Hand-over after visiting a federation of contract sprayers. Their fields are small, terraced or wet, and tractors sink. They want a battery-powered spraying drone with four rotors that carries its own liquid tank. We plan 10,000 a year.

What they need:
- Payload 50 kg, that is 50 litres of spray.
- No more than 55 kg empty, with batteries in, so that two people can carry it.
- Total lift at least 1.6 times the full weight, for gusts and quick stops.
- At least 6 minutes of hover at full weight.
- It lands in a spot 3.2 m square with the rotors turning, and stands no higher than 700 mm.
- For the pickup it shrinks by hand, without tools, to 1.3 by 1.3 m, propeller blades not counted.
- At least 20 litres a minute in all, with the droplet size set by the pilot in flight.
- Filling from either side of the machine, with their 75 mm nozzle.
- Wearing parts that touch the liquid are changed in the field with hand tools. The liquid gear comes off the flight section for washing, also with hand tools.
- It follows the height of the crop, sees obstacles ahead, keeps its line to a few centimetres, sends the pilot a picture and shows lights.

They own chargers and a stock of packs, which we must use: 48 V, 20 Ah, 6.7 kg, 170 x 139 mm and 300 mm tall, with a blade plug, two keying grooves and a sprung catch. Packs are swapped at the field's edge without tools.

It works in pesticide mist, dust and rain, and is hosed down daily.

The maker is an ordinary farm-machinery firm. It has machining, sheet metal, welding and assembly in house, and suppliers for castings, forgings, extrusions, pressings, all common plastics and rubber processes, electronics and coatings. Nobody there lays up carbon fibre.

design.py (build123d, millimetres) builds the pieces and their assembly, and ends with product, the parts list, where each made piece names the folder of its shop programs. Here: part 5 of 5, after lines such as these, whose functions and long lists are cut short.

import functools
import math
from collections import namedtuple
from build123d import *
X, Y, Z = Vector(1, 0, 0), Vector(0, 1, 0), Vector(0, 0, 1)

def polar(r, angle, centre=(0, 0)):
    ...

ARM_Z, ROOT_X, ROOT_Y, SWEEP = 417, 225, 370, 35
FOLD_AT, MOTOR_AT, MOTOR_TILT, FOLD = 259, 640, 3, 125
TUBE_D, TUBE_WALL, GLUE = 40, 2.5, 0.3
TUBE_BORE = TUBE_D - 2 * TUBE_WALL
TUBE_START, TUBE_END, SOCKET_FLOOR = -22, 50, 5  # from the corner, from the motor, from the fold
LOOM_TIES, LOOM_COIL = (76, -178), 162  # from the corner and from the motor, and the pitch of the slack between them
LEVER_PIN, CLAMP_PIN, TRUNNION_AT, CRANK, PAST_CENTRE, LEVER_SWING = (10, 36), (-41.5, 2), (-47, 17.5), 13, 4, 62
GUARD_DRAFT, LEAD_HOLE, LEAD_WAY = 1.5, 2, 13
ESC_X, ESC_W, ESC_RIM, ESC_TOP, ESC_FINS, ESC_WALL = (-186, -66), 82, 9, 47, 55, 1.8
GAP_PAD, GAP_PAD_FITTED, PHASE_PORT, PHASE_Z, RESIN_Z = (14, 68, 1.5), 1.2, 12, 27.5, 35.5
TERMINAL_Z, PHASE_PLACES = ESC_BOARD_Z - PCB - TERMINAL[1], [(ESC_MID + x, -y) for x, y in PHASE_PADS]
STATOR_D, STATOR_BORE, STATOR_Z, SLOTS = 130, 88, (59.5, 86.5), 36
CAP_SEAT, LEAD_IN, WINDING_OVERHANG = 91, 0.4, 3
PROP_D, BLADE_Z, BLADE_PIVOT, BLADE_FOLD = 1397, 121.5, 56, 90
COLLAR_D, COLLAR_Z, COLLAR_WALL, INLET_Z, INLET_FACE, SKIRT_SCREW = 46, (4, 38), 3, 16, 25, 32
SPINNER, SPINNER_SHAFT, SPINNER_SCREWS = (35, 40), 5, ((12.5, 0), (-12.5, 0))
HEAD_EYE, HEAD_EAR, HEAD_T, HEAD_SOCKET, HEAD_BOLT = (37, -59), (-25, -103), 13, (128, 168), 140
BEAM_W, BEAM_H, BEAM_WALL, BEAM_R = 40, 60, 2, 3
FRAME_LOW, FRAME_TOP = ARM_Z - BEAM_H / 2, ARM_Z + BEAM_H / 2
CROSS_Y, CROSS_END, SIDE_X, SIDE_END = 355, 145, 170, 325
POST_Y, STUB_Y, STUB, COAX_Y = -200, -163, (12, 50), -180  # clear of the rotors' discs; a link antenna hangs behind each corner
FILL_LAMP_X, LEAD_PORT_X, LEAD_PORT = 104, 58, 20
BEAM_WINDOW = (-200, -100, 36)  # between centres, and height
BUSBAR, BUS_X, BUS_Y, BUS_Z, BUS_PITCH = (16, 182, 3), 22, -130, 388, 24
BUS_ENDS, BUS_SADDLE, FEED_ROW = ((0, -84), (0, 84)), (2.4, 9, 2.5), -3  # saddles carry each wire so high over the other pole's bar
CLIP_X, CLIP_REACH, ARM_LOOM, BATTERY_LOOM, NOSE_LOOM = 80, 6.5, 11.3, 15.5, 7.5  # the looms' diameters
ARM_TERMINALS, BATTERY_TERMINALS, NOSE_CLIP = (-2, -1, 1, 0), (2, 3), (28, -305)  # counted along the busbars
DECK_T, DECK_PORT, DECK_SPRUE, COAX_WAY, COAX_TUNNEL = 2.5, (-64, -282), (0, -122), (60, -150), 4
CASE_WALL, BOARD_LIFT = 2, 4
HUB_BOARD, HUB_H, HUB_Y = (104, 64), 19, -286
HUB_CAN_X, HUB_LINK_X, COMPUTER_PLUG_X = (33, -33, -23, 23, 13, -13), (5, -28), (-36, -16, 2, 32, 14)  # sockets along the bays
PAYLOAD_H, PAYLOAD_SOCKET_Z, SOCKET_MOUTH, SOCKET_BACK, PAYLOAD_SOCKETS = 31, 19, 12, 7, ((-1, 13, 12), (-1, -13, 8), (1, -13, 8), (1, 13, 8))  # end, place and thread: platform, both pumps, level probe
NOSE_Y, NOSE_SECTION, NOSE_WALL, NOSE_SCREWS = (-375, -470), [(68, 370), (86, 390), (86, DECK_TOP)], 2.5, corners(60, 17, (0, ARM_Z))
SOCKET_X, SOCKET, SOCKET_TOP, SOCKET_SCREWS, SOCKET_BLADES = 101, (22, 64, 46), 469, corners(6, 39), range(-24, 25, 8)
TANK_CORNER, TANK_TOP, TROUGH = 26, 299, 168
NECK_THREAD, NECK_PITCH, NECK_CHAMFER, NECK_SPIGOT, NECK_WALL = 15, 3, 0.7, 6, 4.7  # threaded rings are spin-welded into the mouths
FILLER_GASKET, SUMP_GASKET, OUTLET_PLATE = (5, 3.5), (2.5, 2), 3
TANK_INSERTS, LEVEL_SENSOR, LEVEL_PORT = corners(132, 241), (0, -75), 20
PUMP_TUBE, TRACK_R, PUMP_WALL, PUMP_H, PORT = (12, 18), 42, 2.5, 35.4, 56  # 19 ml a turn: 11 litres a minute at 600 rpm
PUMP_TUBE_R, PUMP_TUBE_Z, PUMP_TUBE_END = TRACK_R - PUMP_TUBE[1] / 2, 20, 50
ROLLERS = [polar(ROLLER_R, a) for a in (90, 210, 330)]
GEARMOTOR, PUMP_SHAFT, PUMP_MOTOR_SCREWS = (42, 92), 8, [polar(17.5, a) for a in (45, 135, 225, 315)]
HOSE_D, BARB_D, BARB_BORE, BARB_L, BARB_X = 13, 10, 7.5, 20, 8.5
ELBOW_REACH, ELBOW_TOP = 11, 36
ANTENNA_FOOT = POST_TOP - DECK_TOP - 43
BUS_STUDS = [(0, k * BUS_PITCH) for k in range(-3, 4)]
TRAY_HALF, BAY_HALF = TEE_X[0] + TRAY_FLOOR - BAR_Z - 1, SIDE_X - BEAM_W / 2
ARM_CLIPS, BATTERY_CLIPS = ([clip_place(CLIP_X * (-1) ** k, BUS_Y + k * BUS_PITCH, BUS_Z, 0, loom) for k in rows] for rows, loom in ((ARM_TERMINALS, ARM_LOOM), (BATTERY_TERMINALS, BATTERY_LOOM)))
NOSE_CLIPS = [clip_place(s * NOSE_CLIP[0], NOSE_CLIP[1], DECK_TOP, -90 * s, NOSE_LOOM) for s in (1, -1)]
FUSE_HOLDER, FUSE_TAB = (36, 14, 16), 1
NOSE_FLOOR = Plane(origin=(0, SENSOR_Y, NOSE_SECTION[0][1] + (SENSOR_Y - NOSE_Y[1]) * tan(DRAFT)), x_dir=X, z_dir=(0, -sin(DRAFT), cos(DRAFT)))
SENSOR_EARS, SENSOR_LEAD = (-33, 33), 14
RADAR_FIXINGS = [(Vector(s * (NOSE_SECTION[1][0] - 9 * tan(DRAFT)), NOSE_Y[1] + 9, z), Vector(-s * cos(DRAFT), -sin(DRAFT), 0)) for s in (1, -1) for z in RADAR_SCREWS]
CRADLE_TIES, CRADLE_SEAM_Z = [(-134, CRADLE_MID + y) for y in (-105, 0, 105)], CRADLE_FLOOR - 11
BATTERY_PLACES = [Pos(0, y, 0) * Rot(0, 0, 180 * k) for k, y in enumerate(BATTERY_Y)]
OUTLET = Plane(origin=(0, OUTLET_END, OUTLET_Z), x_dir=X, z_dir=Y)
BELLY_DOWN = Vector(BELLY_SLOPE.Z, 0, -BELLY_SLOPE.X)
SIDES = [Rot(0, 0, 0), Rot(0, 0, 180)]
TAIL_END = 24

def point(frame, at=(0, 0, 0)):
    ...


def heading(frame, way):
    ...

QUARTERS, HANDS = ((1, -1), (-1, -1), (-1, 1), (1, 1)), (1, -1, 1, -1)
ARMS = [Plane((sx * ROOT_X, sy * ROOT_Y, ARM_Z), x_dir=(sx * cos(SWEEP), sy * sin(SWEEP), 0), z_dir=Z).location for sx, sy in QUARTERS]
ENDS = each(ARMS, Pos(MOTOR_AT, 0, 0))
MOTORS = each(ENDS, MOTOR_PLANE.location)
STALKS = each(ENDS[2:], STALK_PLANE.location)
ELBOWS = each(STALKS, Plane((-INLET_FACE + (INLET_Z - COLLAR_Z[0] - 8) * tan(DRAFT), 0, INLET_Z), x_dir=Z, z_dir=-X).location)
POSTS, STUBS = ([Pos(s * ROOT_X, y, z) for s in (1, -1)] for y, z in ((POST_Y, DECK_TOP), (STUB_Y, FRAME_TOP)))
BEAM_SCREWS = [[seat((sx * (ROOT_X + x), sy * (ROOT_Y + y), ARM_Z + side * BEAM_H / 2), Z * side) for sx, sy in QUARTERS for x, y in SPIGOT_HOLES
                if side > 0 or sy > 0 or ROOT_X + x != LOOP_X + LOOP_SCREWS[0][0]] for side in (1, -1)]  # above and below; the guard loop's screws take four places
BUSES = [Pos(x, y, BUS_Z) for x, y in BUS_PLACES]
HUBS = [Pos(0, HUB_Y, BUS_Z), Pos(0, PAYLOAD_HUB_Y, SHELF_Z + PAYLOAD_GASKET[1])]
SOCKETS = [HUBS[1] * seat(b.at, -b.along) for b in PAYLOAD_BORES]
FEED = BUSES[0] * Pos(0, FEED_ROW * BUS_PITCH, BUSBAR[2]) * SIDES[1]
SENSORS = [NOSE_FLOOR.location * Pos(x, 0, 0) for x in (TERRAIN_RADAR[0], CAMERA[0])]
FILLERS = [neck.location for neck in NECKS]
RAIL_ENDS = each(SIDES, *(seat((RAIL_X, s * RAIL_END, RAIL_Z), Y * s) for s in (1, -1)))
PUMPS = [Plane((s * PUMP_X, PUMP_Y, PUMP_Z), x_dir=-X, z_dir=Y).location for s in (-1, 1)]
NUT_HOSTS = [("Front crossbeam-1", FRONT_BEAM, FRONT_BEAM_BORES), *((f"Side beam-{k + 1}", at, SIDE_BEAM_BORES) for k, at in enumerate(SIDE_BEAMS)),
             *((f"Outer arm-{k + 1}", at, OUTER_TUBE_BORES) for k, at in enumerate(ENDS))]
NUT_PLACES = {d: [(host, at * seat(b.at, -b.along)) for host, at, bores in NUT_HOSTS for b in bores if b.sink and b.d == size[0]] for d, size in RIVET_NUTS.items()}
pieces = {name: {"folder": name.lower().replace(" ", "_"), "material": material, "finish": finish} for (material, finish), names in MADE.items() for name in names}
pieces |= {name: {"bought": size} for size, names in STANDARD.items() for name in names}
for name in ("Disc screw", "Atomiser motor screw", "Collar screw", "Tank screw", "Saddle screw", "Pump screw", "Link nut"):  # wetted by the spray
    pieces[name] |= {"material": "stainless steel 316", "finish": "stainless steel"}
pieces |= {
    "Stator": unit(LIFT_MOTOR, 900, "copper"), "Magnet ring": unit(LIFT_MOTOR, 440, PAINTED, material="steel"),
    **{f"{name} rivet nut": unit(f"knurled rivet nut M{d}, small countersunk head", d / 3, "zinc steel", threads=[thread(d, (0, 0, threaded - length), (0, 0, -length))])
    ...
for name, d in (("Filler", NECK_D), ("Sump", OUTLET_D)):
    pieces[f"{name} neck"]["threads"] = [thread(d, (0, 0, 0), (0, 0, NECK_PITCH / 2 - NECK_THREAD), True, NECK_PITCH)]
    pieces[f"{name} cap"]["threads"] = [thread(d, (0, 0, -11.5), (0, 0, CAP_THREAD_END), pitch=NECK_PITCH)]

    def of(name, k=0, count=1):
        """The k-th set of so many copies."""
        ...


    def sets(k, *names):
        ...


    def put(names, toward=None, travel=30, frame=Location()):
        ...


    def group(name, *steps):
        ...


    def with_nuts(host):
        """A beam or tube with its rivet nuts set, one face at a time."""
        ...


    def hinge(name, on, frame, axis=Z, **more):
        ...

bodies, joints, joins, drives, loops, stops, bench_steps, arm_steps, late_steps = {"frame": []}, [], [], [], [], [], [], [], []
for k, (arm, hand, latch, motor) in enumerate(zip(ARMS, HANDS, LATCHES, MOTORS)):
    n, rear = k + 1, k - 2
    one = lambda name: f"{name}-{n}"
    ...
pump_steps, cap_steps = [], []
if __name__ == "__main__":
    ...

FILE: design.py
    for k, (pump, filler) in enumerate(zip(PUMPS, FILLERS)):
        name, cap, one = f"pump {k + 1}", f"cap {k + 1}", lambda piece: f"{piece}-{k + 1}"
        spiders, rings = of("Pump spider", k, 2), sets(k, "Pump bearing outer ring", "Pump bearing inner ring")
        bodies[name], bodies[cap] = sets(k, "Pump shaft", ("Roller pin", 3)) + spiders + rings[1:], sets(k, "Filler cap", "Vent valve", "Filler gasket")
        joints += [hinge(name, "frame", pump, Z * (2 * k - 1)), {**hinge(cap, "frame", filler, range=[0, 360 * NECK_THREAD / NECK_PITCH]), "type": "screw", "pitch": NECK_PITCH, "comes_out": True}]
        drives.append({"joint": name, "by": sets(k, "Pump motor", "Pump shaft"), "rated": 1.4, "peak": 4, "speed": 600 * 6})
        rollers = [f"roller {k + 1}{letter}" for letter in "abc"]
        for i, (body, roller, at) in enumerate(zip(rollers, of("Pump roller", k, 3), ROLLERS)):
            needles = of("Needle bearing", 3 * k + i, 2)
            bodies[body] = [roller, *needles]
            joints.append(hinge(body, name, pump * Pos(*at, PUMP_TUBE_Z)))
            joins += [[copy, roller, "press"] for copy in needles]
            cap_steps.append(group(body, put(roller), put(needles[0], -Y), put(needles[1], Y)))
        joins += [*([pin, spider, "press"] for pin in of("Roller pin", k, 3) for spider in spiders), [rings[0], one("Pump cover"), "press"],
                  *([one("Pump tube"), tail, "press"] for tail in of("Hose tail", k, 2)), *([copy, one("Pump tube"), "clamp"] for copy in of("Tube clip", k, 2)),
                  [one("Vent valve"), one("Filler cap"), "press"], [one("Filler gasket"), one("Filler cap"), "press"],
                  [one("Antenna"), one("Antenna post"), "glue"], [one("Fill lamp"), "Front crossbeam-1", "press"], [one("Battery"), "Battery frame-1", "snap"],
                  *([copy, f"Battery cradle-{1 + (i == k)}", "glue"] for i, copy in enumerate(of("Battery pad", k, 2)))]
        pump_steps += [put(sets(k, "Pump motor", "Pump shaft"), -Y, 45), put(one("Pump housing"), Y, 45), put(of("Pump screw", k, 4), Y, 50), put(f"@pump rotor {k + 1}", Y, 45),
                       put(f"@pump tube {k + 1}", Y, 40), put(f"@pump cover {k + 1}", Y), put(of("Pump cover screw", k, 4), Y)]
        cap_steps += [group(f"pump rotor {k + 1}", put(spiders[0]), put(of("Roller pin", k, 3), Y), *(put("@" + body, Y) for body in rollers), put(spiders[1], Y)),
                      group(f"pump tube {k + 1}", put(one("Pump tube")), put(of("Tube clip", k, 2), -Z), put(of("Hose tail", k, 2), -Z)),
                      group(f"pump cover {k + 1}", put(one("Pump cover")), put(rings, -Y)),
                      group(cap, put(one("Filler cap")), put(one("Filler gasket"), -Z, 20, filler), put(one("Vent valve"), -Z, 20, filler)),
                      group(f"post {k + 1}", put(one("Antenna post")), put(one("Antenna"), -Z, 65))]
    joins += [*([copy, "Tank-1", "crimp"] for copy in sets(0, ("Top rivet nut", 4), ("Saddle rivet nut", 4))), ["Probe seal-1", "Tank-1", "press"], ["Level sensor-1", "Probe seal-1", "press"],
              *([f"{name} rivet nut-{i + 1}", host, "crimp"] for name, places in zip(("Small", "Large"), NUT_PLACES.values()) for i, (host, _) in enumerate(places)),
              *([copy, f"{host}-{k + 1}", "press"] for name, host, count in (("Terminal stud", "Busbar", len(BUS_STUDS)), ("Rail plug", "Tank rail", 2)) for k in (0, 1) for copy in of(name, k, count)),
              *([eye, "Guard loop-1", "glue"] for eye in of("Loop eye", 0, 2)), *([copy, "Tank-1", "weld"] for copy in sets(0, ("Filler neck", 2), "Sump neck")),
              *([copy, host, "press"] for k, host in enumerate(("Deck-1", "Battery frame-1")) for copy in of("Handle insert", k, 2))]

    def every(name, count):
        return of(name, 0, count)

    beam_screws, above = every("Beam screw", sum(map(len, BEAM_SCREWS))), len(BEAM_SCREWS[0])
    sockets, socket_nuts = sets(0, "Platform socket", ("Pump socket", 2), "Level socket"), sets(0, "Large socket nut", ("Small socket nut", 3))
    order = [
        *(with_nuts(host) for host, *_ in NUT_HOSTS), *bench_steps, *cap_steps,
        group("hub 1", put("Hub case-1"), put("Hub board-1", -Z), put(of("Hub board screw", 0, 4), -Z)),
        group("hub 2", put("Payload case-1"), *(step for body, back, at in zip(sockets, socket_nuts, SOCKETS) for step in (put(body, Z, 20, at), {"put": [back], "path": [[-12 * v for v in heading(at, Z)], [0, 0, -35]]})),
              put("Payload board-1", -Z), put(of("Hub board screw", 1, 4), -Z)),
        group("deck", put("Deck-1"), put(every("Handle insert", 2), -Z, 15), put("@post 1", Z), put("@post 2", Z), put(every("Post screw", 4), Z), put(["Video antenna-1", "Control antenna-1"], -Z),
              put(every("Antenna nut", 2), Z)),
        *(group(f"busbar {k + 1}", put(of("Busbar", k)), put(of("Terminal stud", k, len(BUS_STUDS)), -Z, 15)) for k in (0, 1)),
        *(group(f"rail {k + 1}", put(of("Tank rail", k)), *(put(of("Rail plug", i), Z, 20, RAIL_ENDS[i]) for i in (2 * k, 2 * k + 1))) for k in (0, 1)),
        group("tail", put("Rear crossbeam-1"), put("@corner 3", -X, 45), put("@corner 4", X, 45)),
        put("@front crossbeam-1"), put("@corner 1", X, 45), put("@corner 2", -X, 45), put("@side beam-1", Y, 45), put("@side beam-2", Y, 45), put("@tail", Y, 45),
        put(beam_screws[:above], Z), put(beam_screws[above:], -Z),
        *(step for k, (sx, _) in enumerate(QUARTERS) for step in (put(of("Payload latch", k), X * sx), put(of("Latch screw", k, 3), X * sx))),
        put("Window grommet-1", -X, 10), put("Window grommet-2", X, 10), put(every("Port grommet", 2), Z, 10),
        put("Centre tray-1", -Z, 90), put(every("Tray screw", 6), -Z), put("@busbar 1", Z, 70), put("@busbar 2", Z, 70), put(every("Busbar screw", 4), Z, 70), put("@hub 1", Z, 70), put(every("Hub case screw", 2), Z, 70),
        *arm_steps,
        group("battery frame", put("Battery frame-1"), put(of("Handle insert", 1, 2), -Z, 15), put(every("Battery socket", 2), Z, 55), put(every("Socket screw", 8), Z)),
        put("@battery frame", Z, 40), put(every("Battery frame screw", 8), Z), put("Feed fuse-1", Z, 70), put(every("Terminal nut", 14), Z, 70),
        group("cradle", put("Battery cradle-1"), put("Battery cradle-2", X), put(every("Cradle bolt", 4), X), put(every("Cradle nut", 4), -X),
              put("Battery seat-1", Z, 200), put(every("Seat screw", 2), -Z), put(every("Battery pad", 4), Z, 200)), put("@cradle", -Z), put(every("Cradle screw", 8), -Z),
        put(sets(0, ("Arm loom clip", 4), ("Battery loom clip", 2)), Z, 70), put(every("Clip screw", 6), Z, 70), put("@deck", Z, 60), put(every("Deck screw", 6), Z),
        put(every("Handle", 2), Z), put(every("Handle bolt", 4), Z),
        group("computer", put("Computer case-1"), put("Computer board-1", -Z), put(every("Computer board screw", 4), -Z)), put("@computer", Z), put(every("Computer screw", 2), Z, 40),
        put(every("Fill lamp", 2), -Y),
        put("Nose frame-1", -Y), put(every("Nose screw", 4), -Y, 110), put("Terrain radar-1", -Z), put("Camera-1", -Z), put(every("Sensor screw", 4), -NOSE_FLOOR.z_dir, 55), put("Radar-1", -Y),
        *(put(of("Radar screw", i, 2), -RADAR_FIXINGS[2 * i][1]) for i in (0, 1)),
        group("loop", put("Guard loop-1"), put(every("Loop eye", 2), Y, 40)), put("@loop", -Z, 40), put(every("Loop screw", 4), -Z),
        put(every("Nose loom clip", 2), Z), put(of("Clip screw", 3, 2), Z), put("Hood-1", Z, 70), put(every("Hood screw", 4), Z),
        group("pumps", put("Pump shelf-1"), put("Payload gasket-1", Z), put("@hub 2", Z), put(every("Payload hub bolt", 2), Z), put(every("Payload hub nut", 2), -Z), *pump_steps,
              put("Crossbar-1", -Y), put(every("Shelf bolt", 3), -Y), put(every("Shelf nut", 3), Y, 12)),
        group("module", put("Tank-1"), *(put(of("Filler neck", k), Z, 30, filler) for k, filler in enumerate(FILLERS)), put("Sump neck-1", Y),
              put(every("Top rivet nut", 4), Z), put("Probe seal-1", Z), put("Level sensor-1", Z, 240), put("Sump filter-1", Y, 80), put("Sump gasket-1", Y), put("Sump outlet-1", Y), put("Sump cap-1", Y),
              *(put(of(name, k, count), BELLY_DOWN, 30, side) for k, side in enumerate(SIDES) for name, count in (("Saddle rivet nut", 2), ("Tank saddle", 1), ("Saddle screw", 2))),
              put("@pumps", Z, 60), put("Crossbar-2", Z, 40), put(every("Tank screw", 4), Z), put("Leg hoop-1", X, 270), put("Leg hoop-2", -X, 270), put(every("Pedestal", 4), Z, 40), put(every("Locating pin", 4), Z),
              *(step for k, side in enumerate(SIDES) for step in (put(of("Pedestal bolt", k, 4), Y, 55, side), put(of("Leg nut", k, 4), -Y, 20, side))),
              *(put(of("Leg spacer", i), -Z, 29, at) for i, at in enumerate(RAIL_ENDS)), *(put(f"@rail {k + 1}", BELLY_DOWN, 30, side) for k, side in enumerate(SIDES)),
              *(put(of("Rail bolt", i), Z, 50, at) for i, at in enumerate(RAIL_ENDS)),
              *(step for k, filler in enumerate(FILLERS) for step in (put(of("Strainer", k), Z, 60, filler), put(f"@cap {k + 1}", Z, 20, filler)))),
        put("@module", -Z, 200), *(put(of("Thumb screw", k), X * sx, 25) for k, (sx, _) in enumerate(QUARTERS)),
        *late_steps, put(every("Battery", 2), Z, 340),
    ]

    # ------------------------------------------------------------ wiring and hoses
    # 48 V, 240 A in loaded hover: two packs in parallel, each with its own switch, precharge and fuse, feed the busbars by the Battery leads.
    #   Lift motors, 58 A each (150 A for seconds): Arm loom, Controller board, three Phase leads on screw terminals. No encoder or brake: the back-EMF times the bridge.
    #     The bridge carries 114 A in hover, 163 A at rated torque and 245 A for seconds.
    #   Atomisers, 7 A each: a 10 A fuse on the rear Controller boards, Atomiser leads. Pumps, 2.4 A each: Feed fuse, Hub feed, Hub board, Payload cable, Payload board, Pump leads.
    # 12 V, 1.7 A from the Hub board, by the Computer link: Computer board, and each by its own fuse and lead both radars, the camera and the fill lamps.
    # 12 V, 0.2 A on each Controller board: gate drivers and the Lamp board. 5 V on the Payload board: the level sensor, by the Level lead.
    # There is no stop button: the pilot disarms by the 868 MHz radio and its Control antenna, and each bridge opens when its commands cease.

    def socket(board, ref, **more):
        return {"board": board, "ref": ref, **more}

    def end(on, frame, at, out, by="lead", **more):
        return {"on": on, "by": by, "at": point(frame, at), "out": heading(frame, out), **more}

    def sealed(k, plug, **more):
        return end(sockets[k], SOCKETS[k], (0, 0, SOCKET_MOUTH), Z, plug, **more)

    def hold(frame, at, along, **by):
        return {**by, "at": point(frame, at), "along": heading(frame, along)}

    def clip(copy, frame, loom):
        return hold(frame, (0, CLIP_REACH + loom / 2, loom / 2 + 1.1), X, by=copy, after=copy)

    def via(frame, *places):
        return [point(frame, at) for at in places]

    def rings(row, *ways, **more):
        return {pole: end(f"Busbar-{i + 1}", BUSES[i], (0, row * BUS_PITCH, BUSBAR[2]), ways[i], "ring M5", row=[0, 0, 1], **more) for i, pole in enumerate(("plus", "minus"))}

    def cores(nets, amps):
        colours = {"GND": "black", "CANH": "yellow", "CANL": "green"}
        return [[net, str(pin), str(pin), colours.get(net.split(">")[-1], "red" if net[0] == "+" else ("white", "blue")[pin % 2]), amps if net[0] in "+G" else 0.05] for pin, net in enumerate(nets, 1)]

    def cable(kind, d, start, stop, nets, amps=0.05):
        return {"kind": kind, "d": d, "from": start, "to": stop, "cores": cores(nets, amps)}

    def harness(name, after, ends, runs, **more):
        harnesses.append({"name": name, "after": after, "ends": ends, "runs": runs, **more})

    harnesses, BODY, CAN, BAY_OPEN = [], Location(), ["CANH", "CANL"], "Battery frame screw-1"
    for k, ((sx, sy), arm, tip, motor, row) in enumerate(zip(QUARTERS, ARMS, ENDS, MOTORS, ARM_TERMINALS)):
        n, board, y = k + 1, f"Controller board-{k + 1}", BUS_Y + row * BUS_PITCH
        bench = {"after": of("Phase terminal", k, 3)[0]}  # the loom is soldered to the bare board
        plus, minus = (94, 50)[::sx]
        window, wall = BEAM_WINDOW[sy > 0] - 2 * sy, (TUBE_BORE - ARM_LOOM) / 2 - 0.9
        way = [*via(BODY, (sx * SIDE_X, window + sy * 45, ARM_Z - 6), (sx * SIDE_X, sy * 300, ARM_Z)), point(arm, (TUBE_START - 10, 0, 0))]
        coil = [(x, HANDS[k] * y, z) for x in range(LOOM_TIES[0] + 22, 440, 27) for y, z in [polar(10.5, (x - FOLD_AT) * 360 / LOOM_COIL)]]  # the slack for the fold winds along the tubes
        harness(f"Arm loom {n}", BAY_OPEN,
                {**rings(row, X * sx, X * sx), "hub": socket("Hub board-1", f"J{n + 1}"), "power": socket(board, "J1", out=[0, 0, -1], **bench), "bus": socket(board, "J2", **bench)},
                [["plus", plus, "clip"], ["minus", minus, "clip"], ["hub", (135, 160, 210, 190)[k], [HUB_CAN_X[k], HUB_Y + 50, 428], [sx * 42, y - 35, 420], "clip"],
                 {"via": ["clip", (369, 379, 670, 675)[k], [sx * BAY_HALF, window, ARM_Z - 6], *way, "inner", 436, *via(arm, *coil), "outer"], "cover": "braid"}, ["outer", 47, "power"], ["outer", 54, "bus"]],
                holds={"clip": clip(f"Arm loom clip-{n}", ARM_CLIPS[k], ARM_LOOM),
                       "inner": hold(arm, (LOOM_TIES[0], HANDS[k] * wall, 0), X, tie=f"Inner arm-{n}", after=f"@corner {n}"),  # threaded as an open loop, and drawn tight from outside
                       "outer": hold(tip, (LOOM_TIES[1], 0, wall), X, tie=f"Outer arm-{n}", after=f"Spindle nut-{n}")},
                wires=[["+48V", "plus.1", "power.1", "AWG8 silicone red", 62], ["GND", "minus.1", "power.2", "AWG8 silicone black", 62]],
                cables=[cable("3x0.14 screened flex cable", 3.2, "hub", "bus", [*CAN, f"GND_J{n + 1}>GND"])])
        for phase, terminal, at, angle, length in zip("UVW", of("Phase terminal", k, 3), PHASE_PLACES, (151, 168, 209), (62, 58, 62)):  # lugs DIN 46234 5-16, sleeved
            harness(f"Phase lead {n}{phase}", f"@motor {n}", {"bridge": end(terminal, tip, (*at, TERMINAL_Z), X, "ring M5", row=[0, 0, -1], mm2=16, fitted_in_place=True),
                                                              "coil": end(f"Stator-{n}", motor, (*polar(52, angle), STATOR_Z[0] - WINDING_OVERHANG), -Z)},
                    [["bridge", length, point(tip, (ESC_X[1] - 1, at[1], PHASE_Z)), "coil"]], wires=[[phase, "bridge.1", "coil.1", "AWG6 silicone black", 95]])
        harness(f"Lamp lead {n}", f"Spindle nut-{n}", {"switch": socket(board, "J3"), "lamp": socket(f"Lamp board-{n}", "J1")},
                [{"via": ["switch", 235, *via(tip, (-130, 3, 12), (-104, -2, 8), (-45, 0, 9), (0, 0, 9)), "lamp"], "cover": "twisted"}],
                wires=[["+12V", "switch.1", "lamp.1", "AWG26 silicone red", 0.12], ["LAMP", "switch.2", "lamp.2", "AWG26 silicone black", 0.12]])

    for k, (s, arm, tip, stalk, pump, hand) in enumerate(zip((-1, 1), ARMS[2:], ENDS[2:], STALKS, PUMPS, HANDS[2:])):
        n, beside = k + 1, hand * (TUBE_D + HOSE_D + 0.4) / 2
        harness(f"Atomiser lead {n}", f"@atomiser {n}", {"board": socket(f"Controller board-{n + 2}", "J4"), "motor": end(f"Atomiser motor-{n}", stalk, (0, 0, COLLAR_Z[1] + SPINNER[1]), Z)},
                [["board", 360, *via(tip, (-130, -1, 8), (-104, -4, -7), (-45, 0, -8), (-12, 0, -3), (LEAD_HOLE, 0, -22), (LEAD_HOLE, 0, -45)), *via(stalk, (0, 0, HEAD_SOCKET[1]), (6, 0, HEAD_BOLT)), "motor"]],
                cables=[cable("3x0.75 flex cable", 5.7, "board", "motor", ["SPIN", "GND", "+48V_DISC"], 7)])
        harness(f"Pump lead {n}", "Shelf nut-1", {"board": sealed(n, "M8 4"), "motor": end(f"Pump motor-{n}", pump, (-s * (GEARMOTOR[0] / 2 - 1), 0, -60), X * -s)},
                [["board", 135, [s * 125, 340, 308], "motor"]],
                cables=[cable("4x0.25 flex cable", 4.2, "board", "motor", [f"+48V_P{n}", "GND", f"SPEED{n}", f"HALL{n}"], 2.4)])
        inlet, outlet = (end(f"Hose tail-{2 * k + (3 - side) // 2}", pump, (side * PUMP_TUBE_R, -PORT - TAIL_END, PUMP_TUBE_Z), -Y, "fitting") for side in (s, -s))
        hose = [{"kind": f"white PU hose {HOSE_D}x{BARB_D}", "d": HOSE_D, "from": "in", "to": "out"}]  # each end is pushed over its tail and held by an ear clip, or at a pump's outlet by a screw clip, which opens for washing
        harness(f"Suction hose {n}", "Tank screw-1", {"in": end("Sump outlet-1", OUTLET.location, (s * BARB_X, 0, SUMP_GASKET[1] + OUTLET_PLATE + BARB_L), Z, "fitting"), "out": inlet},
                [["in", 330, [s * 20, 340, 85], "out"]], cables=hose)
        harness(f"Spray hose {n}", "Thumb screw-4", {"in": outlet, "out": end(f"Valve elbow-{n}", ELBOWS[k], (ELBOW_TOP, 0, ELBOW_REACH), X, "fitting")},
                [["in", 530, *via(BODY, (s * 125, 380, 136), (s * 165, 345, 195), (s * 185, 335, 310), (s * 225, 330, 385)), "inner", 335, point(arm, (FOLD_AT, hand * 55, -5)), "outer", 405,
                  *via(tip, (-175, hand * 38, -4), (-105, hand * 36, -14), (-58, hand * 15, -34), (-30, hand * -13, -55), (-16, hand * -22, -95), (-15, hand * -13, -140)), "out"]],
                holds={"inner": hold(arm, (105, beside, 0), X, tie=f"Inner arm-{n + 2}"), "outer": hold(arm, (FOLD_AT + 145, beside, 0), X, tie=f"Outer arm-{n + 2}")}, cables=hose)

    for k, (s, place, row, post) in enumerate(zip((1, -1), BATTERY_PLACES, BATTERY_TERMINALS, POSTS)):
        n, y, (plus, minus) = k + 1, BUS_Y + row * BUS_PITCH, (94, 48)[::s]
        pins = {str(pin): point(place, (SOCKET_X + u, v * s, SOCKET_TOP - SOCKET[2])) for pin, (u, v) in enumerate(((-2, -7), (0, -7), (2, -7), (-5, 0), (5, 0)), 1)}
        harness(f"Battery lead {n}", BAY_OPEN,  # lugs DIN 46234 5-25, sleeved
                {**rings(row, X * s, X * s, mm2=25), "hub": socket("Hub board-1", f"J{n + 5}"), "pack": end(f"Battery socket-{n}", place, (SOCKET_X, 0, SOCKET_TOP - SOCKET[2]), -Z, pins=pins)},
                [["plus", plus, "clip"], ["minus", minus, "clip"], ["hub", (250, 275)[k], [HUB_CAN_X[k + 4], HUB_Y + 50, 430], [s * 25, y - 45, 425], "clip"],
                 ["clip", (185, 300)[k], [s * 116, -20, 400], "pack"]], holds={"clip": clip(f"Battery loom clip-{n}", BATTERY_CLIPS[k], BATTERY_LOOM)},
                wires=[["+48V", "plus.1", "pack.4", "25 mm2 silicone red", 120], ["GND", "minus.1", "pack.5", "25 mm2 silicone black", 120]],
                cables=[cable("3x0.14 screened flex cable", 3.2, "hub", "pack", [*CAN, f"GND_J{n + 5}>GND"])])

        def nose_lead(name, ref, unit_end, lane, before, behind, **conductors):
            """A unit's own lead, in its lane through the clip on the deck."""
            harness(name, "Loop screw-1", {"board": socket("Computer board-1", ref, keyed="a label with the socket's number"), "unit": unit_end}, [["board", *before, "clip", *behind, "unit"]],
                    holds={"clip": clip(f"Nose loom clip-{n}", NOSE_CLIPS[k] * Pos(0, *lane), NOSE_LOOM)}, **conductors)

        bus, port = lambda ref, amps: [cable("4x0.14 flex cable", 3.6, "board", "unit", [f"+12V_{ref}", "GND", *CAN], amps)], [s * LEAD_PORT_X, -CROSS_Y, FRAME_TOP + 2]
        sensor = ("Camera", "Terrain radar")[k]
        nose_lead(f"{sensor} lead", f"J{4 - k}", end(f"{sensor}-1", SENSORS[1 - k], (SENSOR_LEAD, 0, 0), Z), (1.85, 0), [115, [s * 30, -256, 492]],
                  [(205, 190)[k], [s * 17, -365, 458], [s * 13, -405, 445]],
                  cables=bus("J3", 0.17) if k else [cable("4x0.14 screened flex cable", 3.6, "board", "unit", ["+12V_J4", "GND", "USB_DP", "USB_DM"], 0.17)])
        nose_lead(f"Fill lamp lead {n}", f"J{6 - k}", end(f"Fill lamp-{n}", BODY, (s * FILL_LAMP_X, NOSE_Y[0] + 10, ARM_Z), Y), (0, 2.5), [120, [s * 36, -235, 484], [s * 36, -265, 482]],
                  [140, port, [s * 78, 5 - CROSS_Y, ARM_Z]], wires=[[f"+12V_J{6 - k}", "board.1", "unit.1", "AWG26 silicone red", 0.09], ["FILL", "board.2", "unit.2", "AWG26 silicone black", 0.09]])
        link_name = ("Video", "Control")[k]
        for name, ref, lane, aerial, lengths, under_ear in (
                (f"Antenna lead {n}", f"J{8 - k}", -3, end(f"Antenna-{n}", post, (0, 0, ANTENNA_FOOT), -Z), (135, 143), (216, -194, 440)),
                (f"{link_name} antenna lead", f"J{10 - k}", 3, end(f"{link_name} antenna-1", STUBS[k], (-s * STUB[0] / 2, 0, -7), X * -s), (158, 114), (206, -168, 442))):
            harness(name, "Computer screw-1", {"board": socket("Computer board-1", ref, exit=[0, 1, 0]), "unit": aerial},
                    [["board", lengths[0], [s * 28, -178 - 3 * lane, 470 + lane / 2], [s * 48, COAX_WAY[1] - 3 + lane / 2, 471 + lane], [s * COAX_WAY[0], COAX_WAY[1] + lane / 2, FRAME_TOP], "tape",
                      lengths[1], *([s * x, COAX_Y + lane, FRAME_TOP + 2] for x in (BAY_HALF, BAY_HALF + BEAM_W)), [s * under_ear[0], *under_ear[1:]], "unit"]],
                    holds={"tape": hold(BODY, (s * 112, COAX_Y + lane, FRAME_TOP - 1.1), X, by="tape", on="Deck-1")}, cables=[{"kind": "coax RG178", "d": 1.8, "from": "board", "to": "unit"}])
        if s > 0:
            nose_lead("Radar lead", "J2", end("Radar-1", BODY, (0, NOSE_Y[1], 425), Y), (-1.85, 0), [80, [27, -266, 480]], [180, [8, -365, 456], [2, -410, 443]], cables=bus("J2", 0.85))

    harness("Hub feed", "Feed fuse-1", {**rings(FEED_ROW, -X, X), "plus": end("Feed fuse-1", FEED, (FUSE_HOLDER[0] - 7, FUSE_HOLDER[1] / 2, 9), Y), "hub": socket("Hub board-1", "J1")},
            [["plus", 90, [-25, -222, 425], "fork"], ["minus", 90, [44, -208, 410], "fork"], ["fork", 37, "hub"]],
            holds={"fork": hold(BODY, (0, HUB_Y + 48, 432), Y)}, wires=[["+48V", "plus.1", "hub.2", "AWG16 silicone red", 6], ["GND", "minus.1", "hub.1", "AWG16 silicone black", 6]])
    harness("Computer link", "Clip screw-1", {"hub": socket("Hub board-1", "J8"), "computer": socket("Computer board-1", "J1")},
            [["hub", 190, [-18, -298, 425], [-50, -286, 430], [*DECK_PORT, FRAME_TOP], [-60, -276, 475], [-44, -263, 488], "computer"]],
            cables=[cable("4x0.25 flex cable", 4.2, "hub", "computer", ["+12V", "GND", *CAN], 1.7)])
    harness("Payload cable", "Cradle screw-1", {"hub": socket("Hub board-1", "J9"), "payload": sealed(0, "M12 power 4", after="Thumb screw-4")},
            [["hub", 445, [-52, -312, 433], [-105, -295, 404], [-134, -240, 390], [-134, -70, 390], "front", 106, "middle", 106, "rear", 175, [-130, 300, 392], [-142, 345, 358], "payload"]],
            holds={name: hold(BODY, (*at, FRAME_LOW + 3), Y, tie="Battery cradle-1") for name, at in zip(("front", "middle", "rear"), CRADLE_TIES)},
            cables=[cable("4x0.5 flex cable", 5.4, "hub", "payload", ["+48V_LOAD>+48V", "GND", *CAN], 4.8)])
    harness("Level lead", "Tank screw-1", {"board": sealed(3, "M8 3"), "probe": end("Level sensor-1", BODY, (LEVEL_SENSOR[0] + 20, LEVEL_SENSOR[1], TANK_TOP + 6), X)},
            [["probe", 150, [95, -60, 302], "front", 101, "middle", 101, "rear", 225, [100, 255, 345], [100, 292, 370], [116, 345, 355], "board"]],
            holds={name: hold(BODY, (115, y, TANK_TOP + 1.8), Y, by="tape", on="Tank-1") for name, y in (("front", 0), ("middle", 100), ("rear", 200))},
            cables=[cable("3x0.14 flex cable", 3.2, "board", "probe", ["+5V", "GND", "LEVEL"])])
    for k, ((s, y, d), nets, amps) in enumerate(zip(PAYLOAD_SOCKETS, (["+48V", "GND", *CAN], *([f"+48V_P{n}", "GND", f"SPEED{n}", f"HALL{n}"] for n in (1, 2)), ["+5V", "GND", "LEVEL"]), (4.8, 2.4, 2.4, 0.05))):
        loop = via(HUBS[1], *((s * u, math.copysign(v, y), PAYLOAD_SOCKET_Z + 3) for u, v in ((24, 8), (12, 15), (22, 22))))  # long enough to solder with the board outside the case
        harness(f"Socket leads {k + 1}", socket_nuts[k], {"socket": end(sockets[k], SOCKETS[k], (0, 0, -CASE_WALL - SOCKET_BACK), -Z), "board": socket("Payload board-1", f"J{k + 1}", out=[0, 0, 1])},
                [["socket", 80, *loop, "board"]],
                wires=[[net, f"socket.{a}", f"board.{b}", f"AWG{20 if d > 8 else 24} {colour}", load] for net, a, b, colour, load in cores(nets, amps)])

    def all_arms(name, angle):
        return {f"{name} {k + 1}": angle for k in range(4)}

    def stowed(angle):
        return {f"blade {k + 1}{letter}": s * hand * angle for k, hand in enumerate(HANDS) for letter, s in (("a", -1), ("b", 1))}

    def spin(name, turns):
        return {joint["name"]: 360 * turns for joint in joints if joint["name"].startswith(name)}

    product = {
        "name": "Crop-spraying quadcopter, 50 kg payload",
        "yearly": 10000,
        "pieces": pieces, "bodies": bodies, "joins": joins, "joints": joints, "stops": stops, "loops": loops, "drives": drives, "harnesses": harnesses, "order": order,
        "balances": True,
        "tools": [{"on": "Tank-1", "at": [0, 0, 210], "payload_kg": 50}],
        "carries": [{"on": ["Tank-1"], "newtons": 490}],
        "bends": [[copy, f"Blade clamp-{k + 1}"] for k in range(4) for copy in of("Hub buffer", k, 2)],
        "show": [{"move": stowed(BLADE_FOLD), "seconds": 0.5}, {"move": all_arms("latch", LEVER_SWING), "seconds": 0.4}, {"move": all_arms("fold", 75), "seconds": 0.8},
                 {"move": all_arms("fold", 0), "seconds": 0.8}, {"move": all_arms("latch", 0), "seconds": 0.4}, {"move": stowed(0), "seconds": 0.5},
                 {"move": spin("rotor", 4) | spin("atomiser", 12) | spin("pump", 2), "seconds": 3.5, "steady": True}],
        "spec": {"grams": 46000, "volts": 48, "size": [None, None, 600], "loads": [{"on": "Blade clamp-1", "newtons": 450, "way": heading(MOTORS[0], Z)}], "flows": [
            {"of": "water", "bar": 0.03, "in": [0, 0, 120], "out": point(OUTLET.location, (BARB_X, 0, BARB_L)), "bore": 1.5},  # one of the filter's many slots; the hoses need 7
            {"of": "water", "bar": 0, "in": point(ELBOWS[0], (ELBOW_TOP - 3, 0, ELBOW_REACH)), "out": point(STALKS[0], (-13, 0, COLLAR_Z[0] + 2)), "bore": 6}]},
    }
